**Countertop electric conveyor pizza oven**

**Who needs it**
- Small pizzerias and takeaways that bake all evening with unskilled staff. A belt carries each pizza through a heated tunnel, so every one gets the same bake.

**What it must do**
- Take 18 inch (457 mm) pizzas, up to 1.5 kg with their pan.
- Bake at least 14 of them an hour at a six-minute bake.
- Time in the tunnel adjustable from 2 to 12 minutes, in either direction.
- Chamber settable up to 270 °C, with top and bottom heat trimmed separately.
- Opening over the belt at each mouth adjustable from 20 mm or less to 65 mm or more.
- Crumbs and fat removed daily without tools. The oven is wiped, not hosed.

**Where it goes**
- On a counter under a shelf: at most 2,150 mm long, 900 mm deep and 420 mm high, everything included.
- At most 70 kg, so that it can be placed by hand.
- 220 V single phase, on a 60 A circuit.
- Kitchen air at 25 °C with flour and grease in it.

**Safety**
- IEC 60335-1 and its part for commercial ovens.
- If the temperature control fails, the heat must cut out before the chamber reaches 400 °C, and stay off until someone resets it.
- Outer panels, away from the mouths, stay below 80 °C.

**Business**
- 600 a year.
- Factory cost at most 900 US dollars; special tooling at most 10,000 dollars in all.

**Who makes it**
- A catering-equipment maker with laser and turret cutting, press brakes for bends up to 1.25 m, welding, polishing, powder coating, rod and tube bending, saws, lathes and mills. Suppliers nearby do castings, mouldings, deep drawing, extrusions, enamelling, wire goods and electrics.

## Design

**What the brief fixes**

- Throughput: 14 pizzas an hour at a 480 mm pitch is 112 mm/min. Six minutes at that speed needs 672 mm of tunnel. I make it 772 mm, which gives 129 mm/min and 16 an hour.
- Power: a 60 A circuit loaded to 80% gives 48 A, or 10.6 kW. Twelve heaters of 850 W take 10.2 kW; with about 100 W for fans and drive, the oven draws 46.8 A.
- Loads: three pizzas fit on the belt, 45 N. I design for 60 N there, and for 30 N on each end tray, since a cook may stack two pizzas there.
- Jam: at its rated 5 N·m the gear motor, geared down 2:1 to a wheel of 24.4 mm radius, pulls 10 / 0.0244 = 410 N. A slip clutch holds that to 61 N.

**Fitting 420 mm of height and 2,150 mm of length**

| Choice | Taken | Alternative | Why it loses |
|---|---|---|---|
| Heat | Bare tubular heaters above and below the belt | Hot-air jets | Ducts of about 80 mm above and below make 358 into 518 mm |
| Controls | Bay along the front, 140 mm deep inside | Bay under the tunnel | 358 + 140 = 498 mm high |
| Loading length | 314 mm of flat belt outside the left mouth, 319 mm outside the right | Room for a whole pizza, 457 mm | 1,920 + 143 + 138 = 2,201 mm long |
| Lower heaters | Between the belt's two runs | Below both runs | The heat must pass two layers of wire, from further away |

The last choice has a price. The lower heaters pass through the conveyor frame, so it cannot be drawn out for cleaning. Loose trays catch the dirt instead.

**Heat in the chamber, not in the covers**

The heaters lie across the tunnel in two rows of six, at a pitch of 110 mm. The upper row clears the belt by 83 mm; the lower row lies 21 mm under it. Each tube is 12 mm thick and heated over about 468 mm, which is 850 / (π × 1.2 × 46.8) = 4.8 W/cm². The tubes are screwed down at the rear and free to grow 7 mm toward the front.

With wool at 0.06 W/mK, a 300 °C chamber and 10 W/m²K to the room, 25 mm over the roof gives a skin of about 78 °C. That leaves nothing for heat conducted through the seams. 40 mm gives about 61 °C. The walls would still carry heat up to the covers, so a row of slots above the roof leaves only 8 mm of steel in every 84.

Each bank draws 6 × 850 / 220 = 23.2 A through its own fuse and 40 A solid state relay. One thermostat calls for heat; two percentage timers pass the call to the relays, which gives separate top and bottom heat. A capillary limiter set at 350 °C drops a contactor ahead of both relays and needs a hand reset, inside the bay.

The rear heater terminals run at an estimated 200 °C, so the heaters' leads are nickel-plated copper in mica and glass braid, for 450 °C.

Room air is fanned through the bay. It brings flour and grease, and no filter is in the model yet: washable ones must be drawn over the bay's inlets, and the airflow through them worked out. A disc thermostat on the bay's insulating panel keeps the fans on after switch-off until the panel cools to about 60 °C.

**A frame that outgrows the walls**

The conveyor is one stainless weldment: channel rails 50.8 mm high, a tube across each end, and rods under the belt. It hangs on four bosses. Between bosses 770 mm apart, the 304 frame outgrows the 430 walls by 770 × (17.3 − 10.4) × 10⁻⁶ × 280 = 1.5 mm. So one boss is clamped and three float on shoulder screws, those at the idler end in slots with 2.5 mm of travel each way.

The rails are longer than the 1.25 m brake, so each is two halves, butt-welded.

The rods that the belt slides on are 5 mm thick. Across its middle a pizza weighs, with the belt, 0.051 N/mm. Over the 255 mm from the last cross rod to the shaft, even all on one rod and its 182 mm overhang, that gives 0.051 × 255 × 182 / 2 / 12.3 mm³ = 96 MPa, below the yield of 304 at 300 °C, about 129 MPa.

**Moving the belt both ways**

A 480 mm wire belt leaves 11 mm beside the pizza. Toothed wheels on square shafts push its cross wires. A reversible gear motor under the right overhang turns 0.6 to 9.3 rpm, and a 15:30 chain halves that. Sixteen teeth at 9.525 mm move 152.4 mm a turn, so the tunnel takes 17 to 1.1 minutes. Screws at the idler shaft set the belt's tension.

The larger sprocket is held between the friction discs of a slip clutch on the drive shaft, which works in both directions. Without it, a jammed belt would see 410 N at the gear motor's rated torque, which takes the idler shaft close to its yield, and a stalled motor may pull harder until its thermal protector opens. A hand or sleeve caught where the belt turns down at its ends would be pulled just as hard. With 60 N of load, the belt's own 26 N and a friction of 0.5, a full belt needs (60 + 26) × 0.5 = 43 N. Set at 1.5 N·m, the clutch slips at 1.5 / 0.0244 = 61 N.

**Making 600 a year without press tools**

Dies for panels of this size would use up the tooling money. Everything flat or folded is therefore laser-cut and bent, in two main gauges: 0.61 mm for covers, liners and the light trays, and 1.21 mm for the walls, the bay, the rails and the end trays.

| Pieces | Material | Process | What it asks of the shape |
|---|---|---|---|
| Walls, covers, bay, base, insulating panels, crumb and tunnel trays | 430 stainless | Laser, brake, spot or TIG weld | Inside radius of one thickness, corners open or welded |
| Front panel, shutters | 430, 1.21 mm | Laser | Webs wider than the sheet is thick |
| Rails, runners, end trays | 304 | Laser, brake | Bends under 1.25 m |
| Cross tubes, cross rods, bosses | 304 | Saw, drill, tap | Stock sections |
| Belt supports | 304 rod | Bend, weld | Crossings that touch |
| Shafts | 304 square bar | Saw, turn the ends | Plain journals |
| Belt wheels | 304, 6.35 mm | Laser | Square bore, rounded teeth |
| Bearing and take-up blocks | 6061-T6 bar | Saw, drill, ream, tap | Through holes |
| Bus bars | Brass, 1.21 mm | Laser | Holes at the heater pitch |
| Control overlay | Polycarbonate film | Cut | Holes clear of the controls |

Bought: belt, heaters, gear motor, chain, sprockets, slip clutch, bushes, fans and guards, controls, switchgear, mineral wool, feet and cord.

**Order of assembly**

1. Weld the walls, roof liner and floor; add the bay hood, wool and top cover.
2. Weld the conveyor frame complete, pass it through the tunnel and fix its bosses.
3. Fit the shafts, drive plate and belt.
4. Fit the side insulation, then slide the heaters in from the rear and join them with bus bars.
5. Fit the motor, slip clutch, chain, guards, base and feet.
6. Fit the switchgear, then the wired front panel.
7. Close the rear; add shutters and trays.

**Check against the brief**

| Target | Verdict |
|---|---|
| 457 mm pizza | Met: 480 mm belt |
| 1.5 kg pizzas | Met: at most 96 MPa in a support rod, at the overhang, against 129 MPa hot |
| 14 an hour at six minutes | Met for belt space, 16; the bake itself to be tested |
| 2 to 12 minutes, both ways | Met: 1.1 to 17 |
| 270 °C, separate top and bottom heat | Controls cover it, to 300 °C; reaching it to be tested |
| Mouth 20 to 65 mm | Met: 16 to 77 mm |
| Cleaning without tools | Met for all trays, which come out by hand; not shown for the fixed strip and ties under the belt, where a brush's reach must be tried; the belt must be unspliced to come out |
| 2,150 × 900 × 420 mm | Met: 1,920 × 787 × 369 mm over knobs, trays and raised shutters |
| 70 kg | Met: 60.2 kg |
| 60 A circuit | Met: 46.8 A |
| Cut-out before 400 °C | Set at 350 °C; to be tested |
| Panels below 80 °C | To be tested; the hottest top seam is estimated at 70 °C |
| Flour and grease in the air | Open: the bay's inlets need filters |
| IEC 60335 | To be tested, once the belt's ends are guarded |
| 900 dollars, 10,000 dollars of tooling | Not costed: parts, hours and tools must be priced before release; served by cut-and-bent sheet, stock bar and catalogue electrics |

**Weak spots, still open**

- A hand or sleeve caught where the belt turns down at its ends is still pulled with up to 61 N, until someone switches the belt off. A guard over the gap there, or a stop bar at each end, must be added.
- The mouths have no seals, so they lose heat. A heat balance must show that 10.2 kW still holds 270 °C; if not, they need curtains.
- The end tray's lip stops a large pizza with about half of it still over the belt, so staff must lift it off. Clearing the belt takes an outlet tray 229 mm longer, just inside the 230 mm left, and sloped so that a pizza slides on once the belt loses its grip; either that is drawn, or the buyer is asked whether lifting will do.

design.py (build123d, millimetres) builds the pieces and their assembly, and ends with product, the parts list, where each made piece names the folder of its shop programs. Its other words: bodies: what moves as one, the first standing still; joins: how the copies of a body hold; joints: a tree, each at 0 in the pose drawn; stops: copies that meet at the end of a range; couples: gears, screws, belts and cables; cables: drawn only; order: each copy with the way it comes from, and how far; show: about six seconds of the product at work; comes_out: pulls right out; carries: the load of its use; yearly: how many are made in a year; spec: the ratings, loads, sizes and flows of such a product. Part 1 of 3:

FILE: design.py
"""Countertop conveyor pizza oven, 18 inch, 220 V 10.2 kW."""
import math

from build123d import *

# The belt runs along x on y = 0. Upright pieces are drawn with y as the height above the counter.
# Sheet gauges; every inside bend radius is one thickness
PLATE, HEAVY, SKIN, FILM = 2.28, 1.21, 0.61, 0.5
PILOT, CLEAR, CLINCH = 2.8, 4.5, 5.4  # holes: to tap ST3.5, to pass it or M4, and for an M4 clinch nut

# Body
BODY_L, BOTTOM, TOP = 800, 30, 358
FRONT_Y, REAR_Y = 437, 323  # outer faces, from the belt's middle
TUNNEL_L, COVER_Z, MOUTH_Z = 772, 356.5, 281
LIP, TAB = 20, 15  # flanges for clinch nuts, and for spot welds and tapping screws
FLOOR_Z, ROOF_Z, ROOF_L, WOOL = 112, 316, 710, 25
LINER_LAP, MOUTH_WOOL, PAN_TAB_L = 8, 20, 570
JACKET_L, JACKET_ZS = 750, (FLOOR_Z - 13, 322)  # insulating panels
BREAK_SLOT, BREAK_PITCH, BREAKS = (76, 3), 84, 9  # slots in the walls over the roof, which keep its heat from the covers

# Conveyor
FRAME_L, FRAME_W, RAIL_TOP, RAIL_H = 1540, 520, 200, 50.8
RAIL_FLANGE, NOTCH_X, RAIL_NOSE = 22, 635, 3
RAIL_FOOT, STRIP_W = 32, 20  # they carry the belt's return run
TUBE_W, TUBE_WALL, TUBE_R = 31.75, 1.5, 3
BOSS_D, BOSS_L, BOSS_GAP, BOSS_X = 22.225, 7.4, 1.6, 385  # 7/8 inch bar, one M6 washer short of the wall, beyond the insulation
PIN_D, PIN_L, PIN_SLIDE = 8, 10, 5  # ISO 7379 shoulder screws, on which the hot frame grows 1.5 against the walls
BELT_W, BELT_PITCH, BELT_WIRE, BELT_SPACES = 480, 9.525, 1.6, 5  # 3/8 inch pitch
SHAFT_X, SHAFT_Z, SQUARE = 705, 178.2, 12.7  # under the wheels the belt's edge loops pass clear of the rails' feet
IDLER_X = SHAFT_X - 5  # as set for a new belt, with 8 left to take up
JOURNAL, SHAFT_CHAMFER, END_PLAY, DIMPLE_D, DIMPLE_DEPTH = 9.96, 0.5, 0.8, 5.2, 1.5
FLAT_R, SET_SCREW_AT = 4.5, 8  # the motor shaft's flat; set screws, behind the chain
WHEEL_TEETH, WHEEL_D, WHEEL_T, WHEEL_YS = 16, 54.5, 6.35, (-220, -38, 38, 220)
ROD_D, ROD_R, ROD_Y, ROD_X, ROD_DIP, DIP_L = 5, 30, 207, 585, 10, 48
CROSS_D, CROSS_XS = 7.938, (150, 450)  # 5/16 inch bar
BLOCK_T, BLOCK_H, BLOCK_R, BLOCK_L = 12.7, 38.1, 1.5, 76
BLOCK_SCREWS, BUSH_D, BUSH_T = ((-41, 8), (17, 8)), 16, 3  # screws, from the shaft
TAKE_UP_L, TAKE_UP_REACH, TAKE_UP_TAP = 45, 27.5, 18  # its nose meets the lock nut before the wheels meet the cross tube
TAKE_UP_HOLES = (5.5, 9)  # in the cross tube, for an M5 screw and its head
GUIDE_X, GUIDE_L, GUIDE_PLAY = 711, 34, 0.4

# Trays and shutters
TRAY_L, TRAY_LIP, TRAY_NOTCH, TRAY_TIP = 190, 17, 42, 6  # blunt tip of the taper
TRAY_HOOK, SKIRT_LEAN = 8, 5  # a hook that lets the tray tilt off, and skirts that lean in to find their seat
CRUMB_XS, CRUMB_H, CRUMB_RIM, CRUMB_OUT = (415, 731), 10, 12, 13
RUNNER_DROP, RUNNER_PLAY, TOE, HOOK_PLAY, SKIRT_PLAY = 8, 2, 12, 0.4, 0.6
DRAWER_H, DRAWER_PULL, DRAWER_PLAY, STOP_H = 14, (25, 10), 2, 22  # the tunnel tray, which passes under the left crumb tray
SHUTTER_W, SHUTTER_ZS, SHUTTER_LIFT, KNOB_Y, KNOB_Z = 532, (219, 308), 61, 208, 297

# Drive: 0.6 to 9.3 rpm at the gear motor, halved by the chain, give 17 minutes to 1.1 in the tunnel
GUARD_XS, GUARD_ZS, GUARD_Y, GUARD_LIP = (400.5, 757), (36, 228), 303, 14
PLATE_TAB, PLATE_TOP = (644, 720), 206  # the opening over the plate is narrowed to 8 to keep fingers from the chain
CHAIN_PITCH, CHAIN_LINKS, CHAIN_TEETH, HUB_DS, CHAIN_Y = 6.35, 102, (15, 30), (21, 25), 277  # 04C chain
CLUTCH_SCREW_AT = 17  # the slip clutch's set screw, beyond its nut
CLUTCH = ((0, -14), (19, -14), (19, -8.4), (22, -6), (25, -6), (25, -3.4), (24, -3.4), (24, 3.4), (25, 3.4), (25, 8.4), (0, 8.4))  # nut, spring, plate, discs and flange, inside the chain's loop
MOTOR_Z, MOTOR_S, MOTOR_BOLTS, MOTOR_OFFSET, MOTOR_SLIDE = 87, 70, 58, 15, 8  # 70 mm (3GN) gear motor, outside the oven on the drive plate
GEARBOX_L, MOTOR_L, MOTOR_BOSS, MOTOR_REACH = 50, 135, (30, 3), 32
HOOD_X, HOOD_Y, HOOD_TOP, HOOD_TAB = 505, 95, 126, 24  # the cover over the motor
FOOT_X, FOOT_Y, FOOT_HOLE, FOOT_PLATE = 290, 284, 13, (80, 25)

# Heating: two banks of 6 x 850 W draw 46.4 A. Each has a fuse and a solid state relay; the limiter drops a main contactor ahead of both
HEATER_D, HEATER_PITCH, HEATERS, BANK_ZS, HEATER_EAR = 12, 110, 6, (175, 292), 19
PROBE_D, PROBE_XS, BAR_W, STUD_L = 5, (-18, 18), 12, 7  # the probes stand in the gap between two bus bars, 18 from live metal
BULB_L, BULB_CLEAR = 140, 20  # the limiter's whole bulb lies in the chamber, clear of the wall, on a plain stem
MICA, VENT_ZS = (620, 150, 0.5), (68, 326)  # the heaters are fixed at the rear and grow 7 into the bay; the rear cover is lined and vented
SHIELD_RISE = 14  # a roof over each row of rear terminals
RUN_ON_AT, RUN_ON_PITCH = (-110, 233), 40  # the fans' thermostat on the insulating panel

# Front panel and bay
SCREW_EDGE, SCREW_XS = 9, (-381, -126, 126, 381)
FAN_XS, FAN_Z, FAN = (-250, 250), 265, (120, 38, 105, 5)  # frame, depth, screw square and flange of a 120 mm fan
SIDE_FAN_AT, SIDE_FAN = (381, 283), (80, 25, 71.5, 4)  # and of an 80 mm fan
FAN_HOLE, SIDE_FAN_HOLE, GUARD_WIRE = 104, 76, 1.6
OVERLAY_L, OVERLAY_ZS, CONTROL_Z = 576, (47, 190), 124
CONTROLLER_X, CONTROLLER_CUT = -222, 92.3  # 96 x 96 DIN 43700 case
CONTROLLER_DEPTH, SPEED_DEPTH = 80, 90
ROCKER_XS, ROCKER_CUT = (-72, 23), (22, 28.5)
DIAL_XS, DIAL_TURN, DIAL_TICKS, DIAL_R = (108, 220), 270, 31, 28
SPEED_AT, SPEED_CUT, SPEED_SCREWS, SPEED_KNOB = (343, 120), (53, 81), 90, 18
LABEL_AT, WARNING_AT = (SPEED_AT[0], 214), (305, 281)
STUD_AT, GLAND_AT, CORD_D = (383, 65), (325, 100), 20
UNIT_Y = 338  # switchgear on the bay's floor: x, length, width, height
UNITS = {"block": (-325, 44, 38, 25), "strip": (-225, 84, 24, 17), "main": (-120, 54, 54, 62), "fuse": (-35, 54, 78, 60),
         "top": (75, 80, 56, 45), "bottom": (185, 80, 56, 45), "limiter": (275, 40, 36, 36), "capacitor": (345, 37, 15, 26)}
RELAY = (60, 45, 23)  # on the heat sinks "top" and "bottom"
EARTH_XS, EARTH_Y, PANEL_EARTH = (-345, -295), 395, (-340, 180)  # weld studs: the supply's and the harness's on the floor, one on the panel
GROMMET_XS, DUCT_Z, VENT_Y, BASE_VENT_AT = (13, 243), 56, 400, (-250, 160)
APRON_GROMMET, APRON_AIR = (115, DUCT_Z), (190, 66)  # y and z, under the motor cover

# Sizes that follow
RAIL_BOTTOM, TUBE_X, WEB_Y = RAIL_TOP - RAIL_H, FRAME_L / 2 - TUBE_W, FRAME_W / 2 - HEAVY
WALL_Y = FRAME_W / 2 + BOSS_L + BOSS_GAP
OUTSIDE_Y = WALL_Y + HEAVY
JACKET_Y = OUTSIDE_Y + WOOL + SKIN
PANEL_Y = FRONT_Y - HEAVY
EAR_Y, BAR_Y = JACKET_Y + 0.5, JACKET_Y + 10
WOOL_W = 2 * WALL_Y - 22
SHOULDER_Y = WEB_Y - BLOCK_T - BUSH_T - END_PLAY
SHAFT_END, DRIVE_END = WEB_Y - 2, CHAIN_Y + CLUTCH_SCREW_AT + 5
WHEEL_R = BELT_PITCH / 2 / math.sin(math.pi / WHEEL_TEETH)
BELT_TOP = SHAFT_Z + WHEEL_R + BELT_WIRE / 2
ROD_Z = BELT_TOP - BELT_WIRE - ROD_D / 2
CRUMB_X, CRUMB_L = sum(CRUMB_XS) / 2, CRUMB_XS[1] - CRUMB_XS[0]
RUNS = CHAIN_LINKS - sum(CHAIN_TEETH) / 2
CHAIN_C = CHAIN_PITCH / 4 * (RUNS + math.sqrt(RUNS**2 - 2 * ((CHAIN_TEETH[1] - CHAIN_TEETH[0]) / math.pi) ** 2))
CHAIN_SLOPE = math.degrees(math.asin((SHAFT_Z - MOTOR_Z) / CHAIN_C))
MOTOR_X = SHAFT_X - CHAIN_C * math.cos(math.radians(CHAIN_SLOPE))
SIDES = (-1, 1)
HEATER_XS = [HEATER_PITCH * (k - (HEATERS - 1) / 2) for k in range(HEATERS)]
HEATER_SPOTS = [(x, z) for z in BANK_ZS for x in HEATER_XS]
PROBE_SPOTS = [(x, BANK_ZS[1]) for x in PROBE_XS]
HEATER_SCREWS, PROBE_SCREWS = ([(x, z - HEATER_EAR) for x, z in spots] for spots in (HEATER_SPOTS, PROBE_SPOTS))
FRONT_SCREWS = PROBE_SCREWS + [(RUN_ON_AT[0] + s * RUN_ON_PITCH / 2, RUN_ON_AT[1]) for s in SIDES]
BAR_X = HEATER_XS[-2]  # each bus bar joins three heaters
BOSS_SPOTS = [(s * BOSS_X, BANK_ZS[0]) for s in SIDES]
ROW_XS = (-330, 0, 330)
LOW_SCREWS, HIGH_SCREWS = ([(x, z) for x in ROW_XS] for z in (JACKET_ZS[0] - 8, JACKET_ZS[1] + 8))
REAR_SCREWS = [(x, z) for x in ROW_XS for z in (BOTTOM + 8, TOP - 9)]
BASE_SCREWS = [(x, WALL_Y + 10) for x in (-200, 0, 200)]
SILL_SCREWS, HEAD_SCREWS = ([(x, z) for x in SCREW_XS] for z in (BOTTOM + SCREW_EDGE, TOP - SCREW_EDGE))
END_SCREWS = [(s * (BODY_L / 2 - SCREW_EDGE), (BOTTOM + TOP) / 2) for s in SIDES]
PANEL_SCREWS = SILL_SCREWS + HEAD_SCREWS + END_SCREWS
SPEED_HOLES = [(SPEED_AT[0], SPEED_AT[1] + s * SPEED_SCREWS / 2) for s in SIDES]
UNIT_SCREWS = [(x + s * (length / 2 + 6), UNIT_Y) for x, length, _, _ in UNITS.values() for s in SIDES]
MOTOR_SCREWS = [(MOTOR_X - MOTOR_OFFSET + i * MOTOR_BOLTS / 2, MOTOR_Z + j * MOTOR_BOLTS / 2) for i in SIDES for j in SIDES]
BEARING_SCREWS = [(SHAFT_X + x, SHAFT_Z + z) for x, z in BLOCK_SCREWS]
BLOCK_MIDDLE = (BLOCK_SCREWS[0][0] + BLOCK_SCREWS[1][0]) / 2
PLATE_SCREWS = [(GUARD_XS[0] + x, SHAFT_Z) for x in (25, 125)]
APRON_SCREW = (HOOD_Y + 8 - HOOD_TAB, FLOOR_Z - 8)  # where the tray stop doubles the apron
HOOD_SCREWS = [(HOOD_X + HOOD_TAB - 8, z) for z in (GUARD_ZS[0] + 26, HOOD_TOP - 14)]
GUARD_SCREWS = [(sum(PLATE_TAB) / 2, GUARD_ZS[1] - 8), (HOOD_X + 45, GUARD_ZS[0] + 8), (SHAFT_X, GUARD_ZS[0] + 8)]
BLOCK_Y, TAKE_UP_MIDDLE = WEB_Y - BLOCK_T / 2, RAIL_BOTTOM + HEAVY + BLOCK_H / 2 - SHAFT_Z
GUIDE_Z = RAIL_BOTTOM + HEAVY + BLOCK_H + GUIDE_PLAY
TAKE_UP_HOLE_SPOTS = [(s * BLOCK_Y, SHAFT_Z - (RAIL_TOP - RAIL_H / 2)) for s in SIDES]
WALL_FOOT = Plane((0, BOTTOM, -WALL_Y), (1, 0, 0), (0, -1, 0))  # a wall's bottom flange; y counts from the belt's middle
UP, DOWN = (Align.CENTER, Align.CENTER, Align.MIN), (Align.CENTER, Align.CENTER, Align.MAX)


def holes(d, spots, plane=Plane.XY, depth=HEAVY):
    """Round holes through a sheet that lies within depth of the plane."""
    with BuildPart() as cutters:
        with BuildSketch(plane):
            with Locations(*spots):
                Circle(d / 2)
        extrude(amount=depth, both=True)
    return cutters.part


def square_of(pitch, x=0, y=0):
    return [(x + i * pitch / 2, y + j * pitch / 2) for i in SIDES for j in SIDES]


def flange(length, t, points, corner=0):
    """A flange on an edge along y; points (out, up) follow the sheet's underside round the bends."""
    path = [Vector(p) for p in [(-3 * t, 0), (0, 0), *points]]
    ups = [(q - p).normalized().rotate(Axis.Z, 90) for p, q in zip(path, path[1:])]
    top = [p + (a + b) * t / (1 + a.dot(b)) for p, a, b in zip(path, ups[:1] + ups, ups + ups[-1:])]
    with BuildPart() as fold:
        with BuildSketch(Plane.XZ) as section:
            Polygon(*path, *top[::-1], align=None)
            for p, q, a, b in zip(path[1:], top[1:], ups, ups[1:]):
                for at, radius in zip((q, p) if a.cross(b).Z > 0 else (p, q), (t, 2 * t)):  # inside, then outside
                    fillet(section.vertices().sort_by_distance(at)[0], radius)
        extrude(amount=length / 2, both=True)
        if corner:
            tip = fold.faces().sort_by_distance((path[-1].X, 0, path[-1].Y)).filter_by(lambda f: abs(f.area - length * t) < 0.01)[0]
            fillet(tip.edges().sort_by(SortBy.LENGTH)[:2], corner)
    return fold.part


def pan(x0, x1, y0, y1, t, left=(), right=(), near=(), far=(), corner=0):
    """A sheet on z = 0 with flanges on some of its edges, and open corners; where hands touch, the flanges' corners are rounded."""
    a, b, c, d = x0 + 2 * t * bool(left), x1 - 2 * t * bool(right), y0 + 2 * t * bool(near), y1 - 2 * t * bool(far)
    x, y = (a + b) / 2, (c + d) / 2
    edges = ((right, (x1, y), 0, d - c), (far, (x, y1), 90, b - a), (left, (x0, y), 180, d - c), (near, (x, y0), 270, b - a))
    with BuildPart() as sheet:
        with Locations((x, y)):
            Box(b - a, d - c, t, align=UP)
        add([Location(at, angle) * flange(length, t, points, corner) for points, at, angle, length in edges if points])
    return sheet.part


# ---- Body ----

def wall_holes(drive_side, boss_hole):
    """The holes that both tunnel walls share. The frame is located at its drive end, and slides at the other."""
    with BuildPart() as cutters:
        with BuildSketch():
            with Locations((-drive_side * BOSS_X, BANK_ZS[0])):
                SlotCenterToCenter(PIN_SLIDE, PIN_D + 0.3)
            with Locations((0, ROOF_Z + BREAK_SLOT[1])):
                with GridLocations(BREAK_PITCH, 0, BREAKS, 1):
                    SlotOverall(*BREAK_SLOT)
        extrude(amount=HEAVY, both=True)
        for d, spots in ((HEATER_D + 1, HEATER_SPOTS), (boss_hole, [(drive_side * BOSS_X, BANK_ZS[0])]), (PILOT, LOW_SCREWS + HIGH_SCREWS)):
            add(holes(d, spots))
        for d, spots in ((PILOT, BASE_SCREWS), (FOOT_HOLE, [(s * FOOT_X, FOOT_Y) for s in SIDES])):
            add(holes(d, spots, WALL_FOOT))
    return cutters.part


def make_front_wall():  # also the bay's floor and sill
    half, depth, tab = BODY_L / 2 - HEAVY, PANEL_Y - WALL_Y, [(0, TAB)]
    with BuildPart() as wall:
        add(pan(-half, half, BOTTOM, TOP - HEAVY, HEAVY, tab, tab, [(0, depth), (-LIP, depth)], tab))
        chamfer(wall.edges().filter_by(Axis.Z).filter_by_position(Axis.Z, depth - HEAVY, depth).group_by(Axis.Y)[-1], LIP - 3)  # mitres
        with Locations((0, BOTTOM + HEAVY / 2, depth / 2)):
            Box(2 * half - 0.4, HEAVY, depth - 8 * HEAVY)  # the floor reaches the hood's ends
        add(wall_holes(1, PIN_D + 0.3), mode=Mode.SUBTRACT)
        add(holes(CLINCH, SILL_SCREWS, Plane.XY.offset(depth)), mode=Mode.SUBTRACT)
        add(holes(CLINCH, UNIT_SCREWS, WALL_FOOT), mode=Mode.SUBTRACT)
        add(holes(PROBE_D + 1, PROBE_SPOTS), mode=Mode.SUBTRACT)
        add(holes(20, [(x, DUCT_Z) for x in GROMMET_XS]), mode=Mode.SUBTRACT)
        with BuildSketch():  # air from under the oven enters the relays' heat sinks
            with Locations(*[(UNITS[bank][0], DUCT_Z) for bank in ("top", "bottom")]):
                RectangleRounded(70, 26, 5)
        extrude(amount=HEAVY, mode=Mode.SUBTRACT)
        with BuildSketch(WALL_FOOT):  # the front fans draw room air in here
            with Locations((0, VENT_Y)):
                with GridLocations(14, 0, 36, 1):
                    SlotOverall(40, 5, rotation=90)
        extrude(amount=HEAVY, both=True, mode=Mode.SUBTRACT)
    return wall.part


def make_rear_wall():  # drawn as seen from behind
    half, depth = BODY_L / 2 - SKIN - 0.2, REAR_Y - SKIN - WALL_Y
    lip = [(0, depth), (-TAB, depth)]
    with BuildPart() as wall:
        add(pan(-half, half, BOTTOM, TOP - SKIN, HEAVY, near=lip, far=lip))
        add(wall_holes(-1, 6.4), mode=Mode.SUBTRACT)
        add(holes(PILOT, REAR_SCREWS, Plane.XY.offset(depth)), mode=Mode.SUBTRACT)
        add(holes(20, [(-GROMMET_XS[0], DUCT_Z)]), mode=Mode.SUBTRACT)
    return wall.part


def make_bay_hood():  # drawn upside down, y toward the front
    half, height, end = BODY_L / 2, TOP - BOTTOM, [(0, TOP - BOTTOM)]
    left_end = Plane((-half, 0, TOP), (0, 1, 0), (-1, 0, 0))
    front = Plane((0, PANEL_Y, TOP), (1, 0, 0), (0, 1, 0))
    with BuildPart() as hood:
        add(pan(-half, half, WALL_Y, PANEL_Y - 2 * HEAVY, HEAVY, end, end))
        for length, origin, inward in ((BODY_L, (0, PANEL_Y, 0), (0, 0, 1)), *[(height, (s * half, PANEL_Y, height / 2), (-s, 0, 0)) for s in SIDES]):
            lip = flange(length - 4 * HEAVY - 2, HEAVY, [(0, LIP)])
            add(Plane(origin, (0, 1, 0), inward) * lip.chamfer(LIP - 3, None, lip.edges().filter_by(Axis.X).group_by(Axis.Z)[-1]))
        add(holes(CLINCH, HEAD_SCREWS + END_SCREWS, front), mode=Mode.SUBTRACT)
        for d, spots in ((SIDE_FAN_HOLE, [SIDE_FAN_AT]), (CLEAR, square_of(SIDE_FAN[2], *SIDE_FAN_AT)), (6.2, [STUD_AT]), (32.2, [GLAND_AT])):
            add(holes(d, spots, left_end), mode=Mode.SUBTRACT)
    return hood.part


def control_cutouts(relief=0, round_hole=10.4):
    with BuildSketch() as cutouts:
        with Locations((CONTROLLER_X, CONTROL_Z)):
            Rectangle(CONTROLLER_CUT, CONTROLLER_CUT)
        with Locations(*[(x, CONTROL_Z) for x in ROCKER_XS]):
            Rectangle(ROCKER_CUT[0], ROCKER_CUT[1] + relief)
        with Locations(*[(x, CONTROL_Z) for x in DIAL_XS]):
            Circle(round_hole / 2)
    return cutouts.sketch


def make_front_panel():
    with BuildPart() as panel:
        with BuildSketch():
            with Locations((0, (BOTTOM + TOP) / 2)):
                RectangleRounded(BODY_L, TOP - BOTTOM, 2)
            add(control_cutouts(), mode=Mode.SUBTRACT)
            with Locations(SPEED_AT):
                Rectangle(*SPEED_CUT, mode=Mode.SUBTRACT)
        extrude(amount=HEAVY)
        add(holes(FAN_HOLE, [(x, FAN_Z) for x in FAN_XS]), mode=Mode.SUBTRACT)
        add(holes(CLEAR, SPEED_HOLES + [p for x in FAN_XS for p in square_of(FAN[2], x, FAN_Z)]), mode=Mode.SUBTRACT)
        add(holes(5.5, PANEL_SCREWS), mode=Mode.SUBTRACT)  # wide, for the scatter of the welded bay
    return panel.part


def dial_ticks():
    """Both ends of each tick round a heat knob; every fifth is long."""
    rays = [Vector(0, 1).rotate(Axis.Z, DIAL_TURN * (k / (DIAL_TICKS - 1) - 0.5)) for k in range(DIAL_TICKS)]
    return [(ray * DIAL_R, ray * (DIAL_R + (3 if k % 5 else 7))) for k, ray in enumerate(rays)]


def make_overlay():
    with BuildPart() as overlay:
        with BuildSketch():
            with Locations((0, sum(OVERLAY_ZS) / 2)):
                Rectangle(OVERLAY_L, OVERLAY_ZS[1] - OVERLAY_ZS[0])
            add(control_cutouts(1.4, 20), mode=Mode.SUBTRACT)  # the regulators' nuts bear on the steel
        extrude(amount=FILM)
        with BuildSketch(Plane.XY.offset(FILM)):
            for inner, outer in dial_ticks():
                with Locations(*[Location((inner + outer) / 2 + Vector(x, CONTROL_Z), math.degrees(math.atan2(inner.Y, inner.X))) for x in DIAL_XS]):
                    Rectangle((outer - inner).length, 0.3)
        extrude(amount=-0.3, mode=Mode.SUBTRACT)
    return overlay.part


def make_rear_cover():
    half, depth = BODY_L / 2, REAR_Y - WALL_Y
    side = [(0, depth)]
    with BuildPart() as cover:
        add(pan(-half, half, BOTTOM, TOP, SKIN, side, side, far=side))
        with Locations((0, TOP - SKIN / 2, depth)):  # the top laps over both ends
            Box(BODY_L, SKIN, depth - 4 * SKIN, align=DOWN)
        with Locations(*[(s * (half - SKIN / 2), TOP - 2 * SKIN, depth) for s in SIDES]):
            Box(SKIN, 2 * SKIN - 0.4, depth - 4 * SKIN, align=DOWN)
        add(holes(CLEAR, REAR_SCREWS), mode=Mode.SUBTRACT)
        with BuildSketch():  # vents under and over the heaters' ends
            with Locations(*[(0, z) for z in VENT_ZS]):
                with GridLocations(24, 0, 25, 1):
                    SlotOverall(25, 4, rotation=90)
        extrude(amount=SKIN, mode=Mode.SUBTRACT)
    return cover.part

def make_top_cover():  # drawn upside down, like the three pans below
    half, end, side = TUNNEL_L / 2, [(0, COVER_Z - MOUTH_Z)], [(0, COVER_Z - JACKET_ZS[1])]
    with BuildPart() as cover:
        add(pan(-half, half, -WALL_Y, WALL_Y, SKIN, end, end, side, side))
        add(holes(7, [(s * KNOB_Y, COVER_Z - KNOB_Z) for s in SIDES], Plane.YZ, half), mode=Mode.SUBTRACT)
        add(holes(PILOT, [(x, COVER_Z - z) for x, z in HIGH_SCREWS], Plane.XZ, WALL_Y), mode=Mode.SUBTRACT)
    return cover.part

def make_roof_liner():  # its ends turn up inside the top cover and shut the wool in
    drop, shelf = ROOF_Z - MOUTH_Z - SKIN, (TUNNEL_L - ROOF_L) / 2 - 2 * SKIN
    with BuildPart() as liner:
        Box(ROOF_L - 5 * SKIN, 2 * WALL_Y - 4 * SKIN, SKIN, align=UP)
        with PolarLocations(ROOF_L / 2, 2):
            add(flange(2 * WALL_Y - 0.4, SKIN, [(0, drop), (shelf, drop), (shelf, drop - LINER_LAP)]))
        with PolarLocations(WALL_Y, 2, 90):
            add(flange(ROOF_L - 10 * SKIN, SKIN, [(0, TAB)]))
    return liner.part


def make_floor():  # its ends are the aprons under the mouths
    end, side = [(0, FLOOR_Z - BOTTOM)], [(0, TAB)]
    with BuildPart() as floor:
        add(pan(-TUNNEL_L / 2, TUNNEL_L / 2, -WALL_Y, WALL_Y, SKIN, end, end, side, side))
        for d, (y, z) in ((20, APRON_GROMMET), (34, APRON_AIR), (PILOT, APRON_SCREW)):  # for the motor's leads, air and cover
            add(holes(d, [(-y, FLOOR_Z - z)], Plane.YZ.offset(TUNNEL_L / 2)), mode=Mode.SUBTRACT)
    return floor.part


def make_tray_stop():  # on the right apron, behind the tunnel tray
    with BuildPart() as stop:
        with BuildSketch():
            with Locations((0, FLOOR_Z + (STOP_H - TAB) / 2)):
                RectangleRounded(2 * WALL_Y - 4, STOP_H + TAB, 2)
        extrude(amount=SKIN)
        add(holes(PILOT, [APRON_SCREW]), mode=Mode.SUBTRACT)
    return stop.part


def make_wool_pan():  # a frame under the foil-faced slab
    with BuildPart() as sheet:
        with BuildSketch():
            Rectangle(TUNNEL_L - 4 * SKIN, 2 * WALL_Y - 4 * SKIN)
            with GridLocations(230, 240, 3, 2):
                RectangleRounded(190, 190, 10, mode=Mode.SUBTRACT)
        extrude(amount=SKIN)
        with PolarLocations(WALL_Y, 2, 90):
            add(flange(PAN_TAB_L, SKIN, [(0, TAB)]))
    return sheet.part


def make_base():
    half = TUNNEL_L / 2 - 2 * SKIN
    with BuildPart() as base:
        Box(2 * half - 4 * SKIN, 2 * (WALL_Y + 17), SKIN, align=UP)
        with PolarLocations(half, 2):
            add(flange(2 * WALL_Y - 6, SKIN, [(0, TAB)]))
        add(holes(CLEAR, [(x, s * y) for x, y in BASE_SCREWS for s in SIDES]), mode=Mode.SUBTRACT)
        with BuildSketch():
            with Locations(BASE_VENT_AT):  # air inlet
                with GridLocations(14, 0, 9, 1):
                    SlotOverall(120, 5, rotation=90)
            with GridLocations(2 * FOOT_X, 2 * FOOT_Y, 2, 2):  # notches round the feet
                RectangleRounded(24, 24, 6)
        extrude(amount=SKIN, mode=Mode.SUBTRACT)
    return base.part


def make_foot_plate():  # spreads a foot's load along the wall
    with BuildPart() as plate:
        with BuildSketch():
            RectangleRounded(*FOOT_PLATE, 3)
            Circle((FOOT_HOLE + 0.3) / 2, mode=Mode.SUBTRACT)  # the wall's hole locates the rivet nut
        extrude(amount=PLATE)
    return plate.part


def jacket(nuts, probes=()):
    end, hat = [(0, WOOL)], [(0, WOOL), (TAB, WOOL)]
    with BuildPart() as panel:
        add(pan(-JACKET_L / 2, JACKET_L / 2, *JACKET_ZS, SKIN, end, end, hat, hat))
        add(holes(CLEAR, LOW_SCREWS + HIGH_SCREWS, Plane.XY.offset(WOOL)), mode=Mode.SUBTRACT)
        add(holes(HEATER_D + 1, HEATER_SPOTS), mode=Mode.SUBTRACT)
        add(holes(6, [(-x, z) for x, z in nuts]), mode=Mode.SUBTRACT)
        if probes:
            add(holes(PROBE_D + 1, probes), mode=Mode.SUBTRACT)
    return panel.part


def make_insulating_panel():  # in the bay, drawn as seen from the tunnel
    return jacket(FRONT_SCREWS, PROBE_SPOTS)


def make_heater_panel():  # the rear insulating panel, to which the heaters are screwed
    return jacket(HEATER_SCREWS)


def make_terminal_shield():  # it bars the way from the vents to the terminals, and props the rear cover
    return pan(-MICA[0] / 2, MICA[0] / 2, 0, 13, SKIN, near=[(0, REAR_Y - SKIN - MICA[2] - JACKET_Y - 0.5)], corner=2)


def make_side_wool():
    with BuildPart() as wool:
        with Locations((0, sum(JACKET_ZS) / 2)):
            Box(JACKET_L - 4, JACKET_ZS[1] - JACKET_ZS[0] - 4, WOOL, align=UP)
        for d, spots in ((HEATER_D, HEATER_SPOTS), (PROBE_D, PROBE_SPOTS), (8, HEATER_SCREWS + FRONT_SCREWS)):  # snug on the tubes, against hot air
            add(holes(d, spots, depth=WOOL), mode=Mode.SUBTRACT)
    return wool.part


def make_flat_wool(thickness):
    with BuildPart() as wool:
        Box(TUNNEL_L - 12, WOOL_W, thickness, align=UP)
    return wool.part


def make_mouth_wool():
    with BuildPart() as wool:
        Box(MOUTH_WOOL, 2 * WALL_Y, ROOF_Z - MOUTH_Z - SKIN, align=DOWN)
    return wool.part


def make_shutter():
    with BuildPart() as shutter:
        with BuildSketch():
            with Locations((0, sum(SHUTTER_ZS) / 2)):
                RectangleRounded(SHUTTER_W, SHUTTER_ZS[1] - SHUTTER_ZS[0], 3)
            with Locations(*[(s * KNOB_Y, KNOB_Z - SHUTTER_LIFT / 2) for s in SIDES]):
                SlotOverall(SHUTTER_LIFT + 6.1, 7, rotation=90, mode=Mode.SUBTRACT)
        extrude(amount=HEAVY)
    return shutter.part


# ---- Conveyor ----

def rail(toe=0):  # the halves are butt-welded in the tunnel and dressed flush
    """Half a rail, since the brake is too short for one length. A toe at the rear stops the crumb tray."""
    with BuildPart() as channel:
        with BuildSketch() as web:
            with Locations((0, RAIL_BOTTOM + 2 * HEAVY)):
                Rectangle(TUBE_X + 1, RAIL_H - 4 * HEAVY, align=Align.MIN)
            with Locations((TUBE_X, RAIL_BOTTOM - toe)):  # closes the cross tube, and its nose locates the end tray
                Rectangle(TUBE_W + RAIL_NOSE, RAIL_H + toe, align=Align.MIN)
            fillet(web.vertices().group_by(Axis.X)[-1], 2)
        extrude(amount=HEAVY)
        for end, z, angle, width in ((NOTCH_X, RAIL_TOP, 90, RAIL_FLANGE), (TUBE_X - 2, RAIL_BOTTOM, 270, RAIL_FOOT)):
            with Locations(Location((end / 2, z), angle)):
                add(flange(end, HEAVY, [(0, width)]))
        add(holes(HEATER_D + 6, [(x, BANK_ZS[0]) for x in HEATER_XS if x > 0]), mode=Mode.SUBTRACT)
        add(holes(7, BOSS_SPOTS[1:]), mode=Mode.SUBTRACT)  # room for the screw's tip behind the boss
    return channel.part


def make_idler_rail_front():
    return rail()


def make_idler_rail_rear():
    return rail(TOE).mirror(Plane.XY)


def make_drive_rail_front():
    with BuildPart() as channel:
        add(rail().mirror(Plane.XY))
        add(holes(5.5, BEARING_SCREWS), mode=Mode.SUBTRACT)
    return channel.part


def make_drive_rail_rear():
    with BuildPart() as channel:
        add(rail(TOE))
        add(holes(5.5, BEARING_SCREWS), mode=Mode.SUBTRACT)
        add(holes(PILOT, PLATE_SCREWS), mode=Mode.SUBTRACT)
        with BuildSketch():  # the drive shaft drops in here
            with Locations((SHAFT_X, RAIL_TOP)):
                SlotCenterToCenter(2 * (RAIL_TOP - SHAFT_Z), 12, rotation=90)
        extrude(amount=HEAVY, mode=Mode.SUBTRACT)
    return channel.part


def make_rail_boss():  # tapped M6
    with BuildPart() as boss:
        Cylinder(BOSS_D / 2, BOSS_L, align=UP)
        Hole(3)
    return boss.part


def make_return_strip():  # under the middle of the belt's return run
    return pan(-TUBE_X, TUBE_X, -STRIP_W / 2, STRIP_W / 2, HEAVY, [(0, TAB)], [(0, TAB)], corner=2)


def make_cross_tube():  # along y, with its axis at the origin
    with BuildPart() as tube:
        with BuildSketch(Plane.XZ):
            RectangleRounded(TUBE_W, RAIL_H, TUBE_R)
            RectangleRounded(TUBE_W - 2 * TUBE_WALL, RAIL_H - 2 * TUBE_WALL, TUBE_R - TUBE_WALL, mode=Mode.SUBTRACT)
        extrude(amount=WEB_Y, both=True)
        for d, side in zip(TAKE_UP_HOLES, SIDES):
            add(holes(d, TAKE_UP_HOLE_SPOTS, Plane.YZ.offset(side * TUBE_W / 2), TUBE_R), mode=Mode.SUBTRACT)
    return tube.part


def make_take_up_guide():  # with the rail's foot it makes the slot in which the block slides
    return pan(-GUIDE_L / 2, GUIDE_L / 2, GUIDE_Z, RAIL_TOP - 2 * HEAVY, HEAVY, near=[(0, BLOCK_T - 1)], corner=2)


def bent_rod(points):
    with BuildPart() as rod:
        with BuildLine() as path:
            FilletPolyline(points, radius=ROD_R)
        with BuildSketch(Plane(path.line @ 0, z_dir=path.line % 0)):
            Circle(ROD_D / 2)
        sweep(path=path.line)
    return rod.part


def rod_run(y, dip):
    """An unbroken run under the belt, with a nose at each end that dips to lead the wires on."""
    x, z = ROD_X + dip * math.cos(math.radians(ROD_DIP)), -dip * math.sin(math.radians(ROD_DIP))
    return [(-x, y, z), (-ROD_X, y, 0), (ROD_X, y, 0), (x, y, z)]


ROD_PATH, LOOP_ENDS = rod_run(0, DIP_L - ROD_D / 2), rod_run(0, DIP_L)
LOOP_PATH = [LOOP_ENDS[0], *rod_run(ROD_Y, DIP_L), LOOP_ENDS[-1]]


def make_support_loop():  # one side; the two are butt-welded at the noses, clear of the belt
    return bent_rod(LOOP_PATH)


def make_support_rod():
    return bent_rod(ROD_PATH)


def make_cross_rod():
    with BuildPart() as rod:
        Cylinder(CROSS_D / 2, 2 * WEB_Y)
    return rod.part


def shaft(rear_end):
    """Square bar along z, with a journal turned on each end."""
    with BuildPart() as bar:
        Box(SQUARE, SQUARE, 2 * SHOULDER_Y)
        with Locations((0, 0, SHAFT_END)):
            Cylinder(JOURNAL / 2, SHAFT_END + rear_end, align=DOWN)
        ends = bar.edges().group_by(Axis.Z)
        chamfer(ends[0] + ends[-1], SHAFT_CHAMFER)
    return bar.part


def make_idler_shaft():
    return shaft(SHAFT_END)


def make_drive_shaft():
    with BuildPart() as bar:
        add(shaft(DRIVE_END))
        with Locations(Plane((0, JOURNAL / 2, -CHAIN_Y - CLUTCH_SCREW_AT), z_dir=(0, 1, 0))):  # seat for the set screw
            r = DIMPLE_D / 2
            add(turned((0, 0), (0, -DIMPLE_DEPTH - 0.6 * r), (r, -DIMPLE_DEPTH), (r, 0)), mode=Mode.SUBTRACT)
    return bar.part


def make_belt_wheel():
    root = WHEEL_R - BELT_WIRE / 2
    with BuildPart() as wheel:
        with BuildSketch() as outline:
            Circle(root)
            with PolarLocations(0, WHEEL_TEETH, 180 / WHEEL_TEETH):
                Polygon((root - 1, -2.8), (WHEEL_D / 2, -1.4), (WHEEL_D / 2, 1.4), (root - 1, 2.8), align=None)
            fillet(outline.vertices(), 0.8)
            Rectangle(SQUARE + 0.3, SQUARE + 0.3, mode=Mode.SUBTRACT)
        extrude(amount=WHEEL_T / 2, both=True)
    return wheel.part


def flat_bar(length):
    with BuildPart() as bar:
        Box(length, BLOCK_H, BLOCK_T)
        fillet(bar.edges().filter_by(Axis.X), BLOCK_R)
    return bar.part


def make_bearing_block():  # about the shaft
    with BuildPart() as block:
        with Locations((BLOCK_MIDDLE, 0)):
            add(flat_bar(BLOCK_L))
        Hole(BUSH_D / 2)
        with Locations(*BLOCK_SCREWS):
            Hole(2.5)
    return block.part


def make_take_up_block():  # about the shaft; a screw on the shaft's line draws it out against the belt's pull
    with BuildPart() as block:
        with Locations((TAKE_UP_L / 2 - TAKE_UP_REACH, TAKE_UP_MIDDLE)):
            add(flat_bar(TAKE_UP_L))
        Hole(BUSH_D / 2)
        with Locations(Plane((-TAKE_UP_REACH, 0, 0), z_dir=(-1, 0, 0))):
            Hole(2.5, TAKE_UP_TAP)
            Hole(2.1, TAKE_UP_REACH)
    return block.part


def make_drive_plate():  # carries the motor, and closes the guard toward the belt
    (x0, x1), (z0, z1) = GUARD_XS, GUARD_ZS
    with BuildPart() as plate:
        with BuildSketch() as outline:
            Polygon((x0, z0), (x1, z0), (x1, PLATE_TOP), (PLATE_TAB[1], PLATE_TOP), (PLATE_TAB[1], z1 - 1), (PLATE_TAB[0], z1 - 1),
                    (PLATE_TAB[0], PLATE_TOP), (x0, PLATE_TOP), align=None)
            fillet(outline.vertices(), 3)
            with Locations(*MOTOR_SCREWS):  # the motor slides to tension the chain
                SlotCenterToCenter(MOTOR_SLIDE, 5.5, mode=Mode.SUBTRACT)
            with Locations((MOTOR_X, MOTOR_Z)):
                SlotCenterToCenter(MOTOR_SLIDE, MOTOR_BOSS[0] + 1, mode=Mode.SUBTRACT)
        extrude(amount=HEAVY)
        add(holes(PILOT, HOOD_SCREWS), mode=Mode.SUBTRACT)
        add(holes(12, [(SHAFT_X, SHAFT_Z)]), mode=Mode.SUBTRACT)
        add(holes(5.5, BEARING_SCREWS), mode=Mode.SUBTRACT)
        add(holes(CLEAR, GUARD_SCREWS + PLATE_SCREWS), mode=Mode.SUBTRACT)
    return plate.part


def make_chain_guard():
    depth = GUARD_Y - FRAME_W / 2 - HEAVY
    lip = [(0, depth), (-GUARD_LIP, depth)]
    with BuildPart() as guard:
        add(pan(*GUARD_XS, *GUARD_ZS, HEAVY, right=[(0, depth)], near=lip, far=lip))
        add(holes(PILOT, GUARD_SCREWS, Plane.XY.offset(depth)), mode=Mode.SUBTRACT)
    return guard.part


def make_motor_cover():  # keeps drips off; the fans draw air in at its open bottom. Drawn as seen from the oven
    reach = HOOD_X - TUNNEL_L / 2 - 2 * SKIN
    with BuildPart() as cover:
        add(pan(SKIN - FRAME_W / 2, -HOOD_Y, GUARD_ZS[0], HOOD_TOP, SKIN, [(0, -HOOD_TAB)], [(0, reach), (HOOD_TAB, reach)], far=[(0, reach)], corner=2))
        add(holes(CLEAR, [(z, HOOD_X - x) for x, z in HOOD_SCREWS], Plane.YZ.offset(-FRAME_W / 2)), mode=Mode.SUBTRACT)
        add(holes(CLEAR, [(-APRON_SCREW[0], APRON_SCREW[1])], Plane.XY.offset(reach)), mode=Mode.SUBTRACT)
    return cover.part


# ---- Trays ----

def make_end_tray():  # the origin lies on the cross tube's outer top edge
    """It hooks behind the tube, and the heels of its skirts bear on the tube's face between the rails' noses."""
    half, skirt = WEB_Y - HEAVY - SKIRT_PLAY, RAIL_H - 4
    side = [(-skirt * math.tan(math.radians(SKIRT_LEAN)), -skirt)]
    with BuildPart() as tray:
        add(pan(HOOK_PLAY, TRAY_L, -half, half, HEAVY, right=[(0, TRAY_LIP)], near=side, far=side, corner=3))
        add(pan(-TUBE_W - HOOK_PLAY, 1, TRAY_NOTCH - FRAME_W / 2, FRAME_W / 2 - TRAY_NOTCH, HEAVY, left=[(0, -TRAY_HOOK)], corner=3))
        with BuildSketch(Plane.XZ):  # the skirts taper
            Polygon((4, -RAIL_H), (TRAY_L, -RAIL_H), (TRAY_L, 2 - TRAY_TIP), (4, -skirt), align=None)
        extrude(amount=FRAME_W, both=True, mode=Mode.SUBTRACT)
    return tray.part


def make_crumb_tray():
    rim = [(0, CRUMB_H), (CRUMB_RIM, CRUMB_H)]
    return pan(-CRUMB_L / 2, CRUMB_L / 2, CRUMB_RIM - FRAME_W / 2, FRAME_W / 2, SKIN, rim, rim, rim, [(0, CRUMB_H)], corner=2)


def make_tunnel_tray():  # a drawer between the walls, with a pull that the fingers hook from below
    wall, half, (out, down) = [(0, DRAWER_H)], WALL_Y - DRAWER_PLAY, DRAWER_PULL
    x0, x1, short = -TUNNEL_L / 2 - 1, TUNNEL_L / 2, 2 * SKIN + 0.4
    with BuildPart() as tray:
        add(pan(x0, x1, -half, half, SKIN, wall + [(out, DRAWER_H), (out, DRAWER_H - down)], wall, wall, wall, corner=2))
        with Locations(*[((x0 + x1) / 2, s * (half - SKIN / 2), 2 * SKIN) for s in SIDES]):  # the walls meet at the corners, which are welded to hold fat
            Box(x1 - x0 - short, SKIN, DRAWER_H - 2 * SKIN, align=UP)
        for x, top in ((x0 + SKIN / 2, DRAWER_H - SKIN), (x1 - SKIN / 2, DRAWER_H)):
            with Locations((x, 0, 2 * SKIN)):
                Box(SKIN, 2 * half - short, top - 2 * SKIN, align=UP)
    return tray.part


def make_runner():  # a Z under the frame, for a crumb tray or as a tie; the origin is at its step
    return pan(-CRUMB_RIM, 0, 0.5 - WEB_Y, WEB_Y - 0.5, SKIN, right=[(0, RUNNER_DROP), (TAB, RUNNER_DROP)])


def make_bus_bar():
    with BuildPart() as bar:
        with BuildSketch():
            RectangleRounded(2 * HEATER_PITCH + 2 * BAR_W, BAR_W, 2)
        extrude(amount=HEAVY)
        add(holes(CLEAR, [(k * HEATER_PITCH, 0) for k in (-1, 0, 1)]), mode=Mode.SUBTRACT)
    return bar.part


# ---- Bought parts ----

def turned(*points):
    """A solid of revolution about z, from (radius, z) points."""
    with BuildPart() as body:
        with BuildSketch(Plane.XZ):
            Polygon(*points, align=None)
        revolve(axis=Axis.Z)
    return body.part


def make_screw(d, length, head, height, point=0.5):
    """Pan head with a cross recess."""
    with BuildPart() as screw:
        Cylinder(head / 2, height, align=UP)
        fillet(screw.edges().sort_by(Axis.Z)[-1], height * 0.55)
        with Locations((0, 0, height)):
            Box(0.55 * head, 0.13 * head, height, mode=Mode.SUBTRACT)
            Box(0.13 * head, 0.55 * head, height, mode=Mode.SUBTRACT)
        add(turned((0, 0), (0, -length), (d / 2 - min(point, 0.4 * d), -length), (d / 2, point - length), (d / 2, 0)))
    return screw.part


def make_cap_screw(d, length, head, key):
    with BuildPart() as screw:
        add(turned((0, d), (0, -length), (d / 2, -length), (d / 2, 0), (head / 2, 0), (head / 2, d)))
        with BuildSketch(Plane.XY.offset(d)):
            RegularPolygon(key / 2, 6, major_radius=False)
        extrude(amount=-d / 2, mode=Mode.SUBTRACT)
    return screw.part


def make_nut(d, flats, height):
    with BuildPart() as nut:
        with BuildSketch():
            RegularPolygon(flats / 2, 6, major_radius=False)
            Circle(d / 2, mode=Mode.SUBTRACT)
        extrude(amount=height)
    return nut.part


def make_weld_nut():  # square, with no spigot: it lies flat on thin sheet
    with BuildPart() as nut:
        Box(10, 10, 5, align=UP)
        Hole(3)
    return nut.part


def make_shoulder_screw():  # the shoulder's end is on z = 0
    with BuildPart() as screw:
        add(turned((0, PIN_L + 5.5), (0, -11), (3, -11), (3, 0), (PIN_D / 2, 0), (PIN_D / 2, PIN_L), (6.5, PIN_L), (6.5, PIN_L + 5.5)))
        with BuildSketch(Plane.XY.offset(PIN_L + 5.5)):
            RegularPolygon(2, 6, major_radius=False)
        extrude(amount=-3.3, mode=Mode.SUBTRACT)
    return screw.part


def make_grommet(t):
    return turned((7.5, -3), (9.5, -3), (10.8, 0), (10, 0), (10, t), (12.5, t), (12.5, t + 2), (7.5, t + 2))


def make_flange_nut(d, flats, height, rim):
    with BuildPart() as nut:
        add(make_nut(d, flats, height))
        Cylinder(rim / 2, 0.2 * d, align=UP)
        Hole(d / 2)
    return nut.part

def make_bonding_bolt():
    with BuildPart() as bolt:
        add(make_nut(6, 10, 4))
        with Locations((0, 0, 4)):
            Cylinder(3, 29, align=DOWN)
    return bolt.part


def make_earth_lug():
    with BuildPart() as lug:
        with BuildSketch():
            SlotCenterPoint((0, 7), (0, 14), 12)
            Circle(3.2, mode=Mode.SUBTRACT)
        extrude(amount=1)
        with Locations(Location((0, 18, 3.5), (90, 0, 0))):
            Cylinder(3.5, 10)
    return lug.part

def make_foot():
    with BuildPart() as foot:
        add(turned((0, 0), (20, 0), (20, 5), (10, 7), (5, 7), (5, 54), (0, 54)))
        with Locations((0, 0, 7)):
            add(make_nut(10, 17, 7))
    return foot.part


def make_star_knob():
    with BuildPart() as knob:
        with BuildSketch(Plane.XY.offset(10)) as star:
            Circle(16)
            with PolarLocations(20, 5):
                Circle(7, mode=Mode.SUBTRACT)
            fillet(star.vertices(), 2.5)
        extrude(amount=11)
        fillet(knob.faces().sort_by(Axis.Z)[-1].edges(), 1.5)
        Cylinder(6, 10, align=UP)
        Cylinder(3, 12, align=DOWN)
    return knob.part


def loop_places(pitch, teeth, distance):
    """Each link of a chain round two wheels on the x axis: at one pin, with x toward the next."""
    r1, r2 = (pitch / 2 / math.sin(math.pi / n) for n in teeth)
    a = math.asin((r1 - r2) / distance)
    run, wrap = distance * math.cos(a) / pitch, teeth[1] * (0.5 - a / math.pi)
    tilt, far, pins = math.degrees(a), Vector(distance, 0), []
    for s in range(round(2 * run + wrap + teeth[0] * (0.5 + a / math.pi))):
        if s < run:
            pins.append(Vector(s * pitch, r1).rotate(Axis.Z, -tilt))
        elif s < run + wrap:
            pins.append(far + Vector(0, r2).rotate(Axis.Z, -tilt - (s - run) * 360 / teeth[1]))
        elif s < 2 * run + wrap:
            pins.append(far + Vector((run + wrap - s) * pitch, -r2).rotate(Axis.Z, tilt))
        else:
            pins.append(Vector(0, -r1).rotate(Axis.Z, tilt - (s - 2 * run - wrap) * 360 / teeth[0]))
    return [Location(p, math.degrees(math.atan2(q.Y - p.Y, q.X - p.X))) for p, q in zip(pins, pins[1:] + pins[:1])]


def make_wire_belt():
    """Cross wires with Z bends and edge loops."""
    step, space = BELT_PITCH - 1, (BELT_W - BELT_PITCH) / BELT_SPACES
    edge = space * BELT_SPACES / 2
    half = [(0, space / 2), (step, space / 2), (step, 1.5 * space), (0, 1.5 * space), (0, edge),
            (0.3 * step, edge + 4), (0.8 * step, edge + 4), (step, edge + 1), (0.8 * step, edge - 3)]
    with BuildPart() as strand:
        with BuildLine(Plane.XZ) as path:
            Polyline([(x, -z) for x, z in half[::-1]] + half)
        with BuildSketch(Plane(path.line @ 0, (0, 1, 0), path.line % 0)):
            RegularPolygon(BELT_WIRE / 2, 6)
        sweep(path=path.line, transition=Transition.RIGHT)
    return Part([strand.solid().moved(place) for place in loop_places(BELT_PITCH, (WHEEL_TEETH, WHEEL_TEETH), SHAFT_X + IDLER_X)])


def make_chain():
    pins = [place.position for place in loop_places(CHAIN_PITCH, CHAIN_TEETH, CHAIN_C)]
    r1, r2 = (CHAIN_PITCH / 2 / math.sin(math.pi / n) for n in CHAIN_TEETH)
    a = math.degrees(math.asin((r2 - r1) / CHAIN_C))
    with BuildPart() as chain:
        with BuildSketch(Plane.XY.offset(1.55), Plane.XY.offset(-3.25)):
            for grow, mode in ((3, Mode.ADD), (-3, Mode.SUBTRACT)):
                p, q = Vector(0, r1 + grow).rotate(Axis.Z, a), Vector(CHAIN_C, 0) + Vector(0, r2 + grow).rotate(Axis.Z, a)
                with BuildLine():
                    Line(p, q)
                    ThreePointArc(q, (CHAIN_C + r2 + grow, 0), (q.X, -q.Y))
                    Line((q.X, -q.Y), (p.X, -p.Y))
                    ThreePointArc((p.X, -p.Y), (-r1 - grow, 0), p)
                make_face(mode=mode)
        extrude(amount=1.7)
        with Locations(*pins):
            Cylinder(1.65, 3.1)
    return chain.part


def make_sprocket(teeth, hub, phase, screw_at=SET_SCREW_AT, clutch=()):
    r = CHAIN_PITCH / 2 / math.sin(math.pi / teeth)
    with BuildPart() as sprocket:
        with BuildSketch():
            Circle(r + 1.5)
            with PolarLocations(r + 0.6, teeth, phase):
                Circle(2.3, mode=Mode.SUBTRACT)
        extrude(amount=1.4, both=True)
        Cylinder(hub / 2, screw_at + 5, align=DOWN)
        if clutch:  # drawn as one with the sprocket that slips in it
            add(turned(*clutch))
        Hole(5)
        with Locations(Location((0, 0, -screw_at), (-90, 0, 0))):
            Cylinder(2.5, hub, align=UP, mode=Mode.SUBTRACT)
    return sprocket.part


def make_motor():  # about its output shaft; the gearbox's face is on z = 0
    with BuildPart() as motor:
        with Locations((-MOTOR_OFFSET, 0)):
            with BuildSketch():
                with Locations((-MOTOR_OFFSET, 0)):
                    RectangleRounded(MOTOR_S, MOTOR_S, 5)
            extrude(amount=GEARBOX_L)
            Cylinder(MOTOR_S / 2 - 1, MOTOR_L - 13, align=UP)
            Cylinder(25, MOTOR_L, align=UP)  # tachometer
        Cylinder(MOTOR_BOSS[0] / 2, MOTOR_BOSS[1], align=DOWN)
        add(holes(5.5, square_of(MOTOR_BOLTS, -MOTOR_OFFSET), depth=GEARBOX_L), mode=Mode.SUBTRACT)
        Cylinder(5.03, 40, mode=Mode.SUBTRACT)
    return motor.part


def make_motor_shaft():
    with BuildPart() as bar:
        add(turned((0, 20), (0, -MOTOR_REACH), (5, -MOTOR_REACH), (5, 20)))
        with Locations((0, FLAT_R, -MOTOR_REACH)):
            Box(10, 10, 20, align=(Align.CENTER, Align.MIN, Align.MIN), mode=Mode.SUBTRACT)
    return bar.part


def eared(tube):
    """A tube along z with the ear that is screwed to the insulating panel."""
    with BuildPart() as body:
        add(tube)
        with BuildSketch(Plane.XY.offset(EAR_Y)):
            SlotCenterPoint((0, 1.5 - HEATER_EAR / 2), (0, 3 - HEATER_EAR), 18)
            with Locations((0, -HEATER_EAR)):
                Circle(2.25, mode=Mode.SUBTRACT)
        extrude(amount=HEAVY)
    return body.part


def make_heater():
    return eared(turned((0, 7 - BAR_Y), (HEATER_D / 2, 7 - BAR_Y), (HEATER_D / 2, BAR_Y - 7), (0, BAR_Y - 7)))


def both_ends(*points):
    end = turned(*[(r, BAR_Y + z) for r, z in points])
    return Part([end.solid(), end.solid().mirror(Plane.XY)])


def make_probe(reach):
    return eared(turned((0, WALL_Y - reach), (PROBE_D / 2, WALL_Y - reach), (PROBE_D / 2, JACKET_Y + 10), (0, JACKET_Y + 10)))


def terminals(name):
    """Two rows of screw terminals on top of a unit on the bay's floor."""
    _, length, width, height = UNITS[name]
    if name in ("top", "bottom"):  # on the relay: load at the left, control at the right
        return [(k * 24, s * 12.7, height + RELAY[2]) for k in SIDES for s in SIDES]
    if name == "strip":  # eight poles, linked in pairs
        return [(10 * (k - 3.5), s * width / 4, height) for k in range(8) for s in SIDES]
    if name in ("fuse", "main"):  # three fuses, or two poles and a coil
        return [(k * length / 3, s * width / 3, height) for s in SIDES for k in (-1, 0, 1)]
    return [(k * length / 4, s * width / 4, height) for s in (SIDES if name == "block" else (0,)) for k in SIDES]


def footed(name):
    _, length, width, height = UNITS[name]
    with BuildPart() as unit:
        Box(length + 24, 14, 2, align=UP)
        Box(length, width, height, align=UP)
        add(holes(CLEAR, [(s * (length / 2 + 6), 0) for s in SIDES], depth=2), mode=Mode.SUBTRACT)
    return unit.part


def make_unit(name):
    with BuildPart() as unit:
        add(footed(name))
        with Locations(*terminals(name)):
            Cylinder(3.5, 3, align=UP)
    return unit.part


def make_heat_sink():  # its fins hang from the relay's seat
    _, length, width, height = UNITS["top"]
    with BuildPart() as sink:
        add(footed("top"))
        with GridLocations((length - 2) / 10, 0, 10, 1):
            Box((length - 2) / 10 - 2, width, height - 6, align=UP, mode=Mode.SUBTRACT)
    return sink.part


def make_relay():
    with BuildPart() as relay:
        with Locations((0, 0, UNITS["top"][3])):
            Box(*RELAY, align=UP)
        with Locations(*terminals("top")):
            Cylinder(3.5, 3, align=UP)
    return relay.part


def make_fan(size, depth, pitch, rim):  # its outlet is on z = 0
    with BuildPart() as frame:
        with BuildSketch(Plane.XY.offset(-rim), Plane.XY.offset(-depth)):
            RectangleRounded(size, size, 5)
        extrude(amount=rim)
        Cylinder(size / 2 - 0.2, depth, align=DOWN)
        Cylinder(size / 2 - 2.5, depth, align=DOWN, mode=Mode.SUBTRACT)
        Cylinder(size / 4, 5, align=DOWN)
        with PolarLocations(size / 4, 4, 45):
            Box(size / 2, 4, 4, align=DOWN)
        add(holes(4.3, square_of(pitch), depth=depth), mode=Mode.SUBTRACT)
    return frame.part


def make_rotor(size, depth):
    with BuildPart() as rotor:
        with Locations((0, 0, -2.5 - depth / 2)):
            Cylinder(size / 4, depth - 5.2)
            with PolarLocations(0.32 * size, 5):
                Box(0.22 * size, 0.36 * size, 1.5, rotation=(32, 0, 0))
    return rotor.part


def make_fan_guard(size, rings, pitch):
    w, outer, eye = GUARD_WIRE, size / 2 - 2, pitch / math.sqrt(2)
    with BuildPart() as guard:
        with Locations((0, 0, 4)):
            for k in range(rings):
                Torus(outer - 6.5 * k, w / 2)
        with BuildPart(mode=Mode.PRIVATE) as spoke:
            with BuildLine(Plane.XZ) as path:
                Polyline((3 - eye, w / 2 + 0.1), (-outer - 2, 5.3), (outer + 2, 5.3), (eye - 3, w / 2 + 0.1))
            with BuildSketch(Plane(path.line @ 0, z_dir=path.line % 0)):
                Circle(w / 2)
            sweep(path=path.line, transition=Transition.RIGHT)
        with PolarLocations(0, 2, 45, 180):
            add(spoke.part)
        with Locations(*square_of(pitch)):
            Cylinder(4.2, w, align=UP)
            Hole(2.2)
            with Locations((0, 0, w)):
                Cylinder(4.2, 5, align=UP, mode=Mode.SUBTRACT)
    return guard.part


def tabs(spots, z):
    """Push-on or screw terminals behind a panel unit."""
    with BuildPart() as terminal:
        with Locations(*[(x, y, z) for x, y in spots]):
            Box(6.3, 0.8, 8, align=DOWN)
    return terminal.part


CONTROLLER_TABS = [(s * 38, y) for s in SIDES for y in (30, 0, -30)]
ROCKER_TABS = [(s * 5.5, y) for s in SIDES for y in (10, 0, -10)]
REGULATOR_TABS = [(s * 10, y) for y in (15, -15) for s in SIDES]
RUN_ON_TABS = [(0, y) for y in (8, 0, -8)]
SPEED_TABS = [(s * 15, y) for s in SIDES for y in (30, 10, -10)]
MOTOR_CORES = [(x, z) for x in (-2, 0, 2) for z in SIDES]  # as they lie in their sleeve


def make_run_on_thermostat():  # its cap bears on the panel at z = 0
    with BuildPart() as disc:
        add(turned((0, 0), (9.5, 0), (9.5, 0.5), (12, 0.5), (12, 14), (0, 14)))
        with BuildSketch(Plane.XY.offset(0.5)):
            SlotCenterToCenter(RUN_ON_PITCH, 12)
        extrude(amount=HEAVY)
        add(holes(CLEAR, [(s * RUN_ON_PITCH / 2, 0) for s in SIDES], depth=2), mode=Mode.SUBTRACT)
        add(tabs(RUN_ON_TABS, 22))
    return disc.part


def make_controller():
    with BuildPart() as case:
        Box(96, 96, 12, align=UP)
        chamfer(case.edges().group_by(Axis.Z)[-1], 1)
        Box(91.4, 91.4, CONTROLLER_DEPTH, align=DOWN)
        with Locations((0, 0, 10)):
            Box(90, 90, 2, align=UP, mode=Mode.SUBTRACT)
        with Locations((0, -10, 10)):
            Cylinder(3.05, 8, align=DOWN, mode=Mode.SUBTRACT)
        add(tabs(CONTROLLER_TABS, -CONTROLLER_DEPTH))
    return case.part
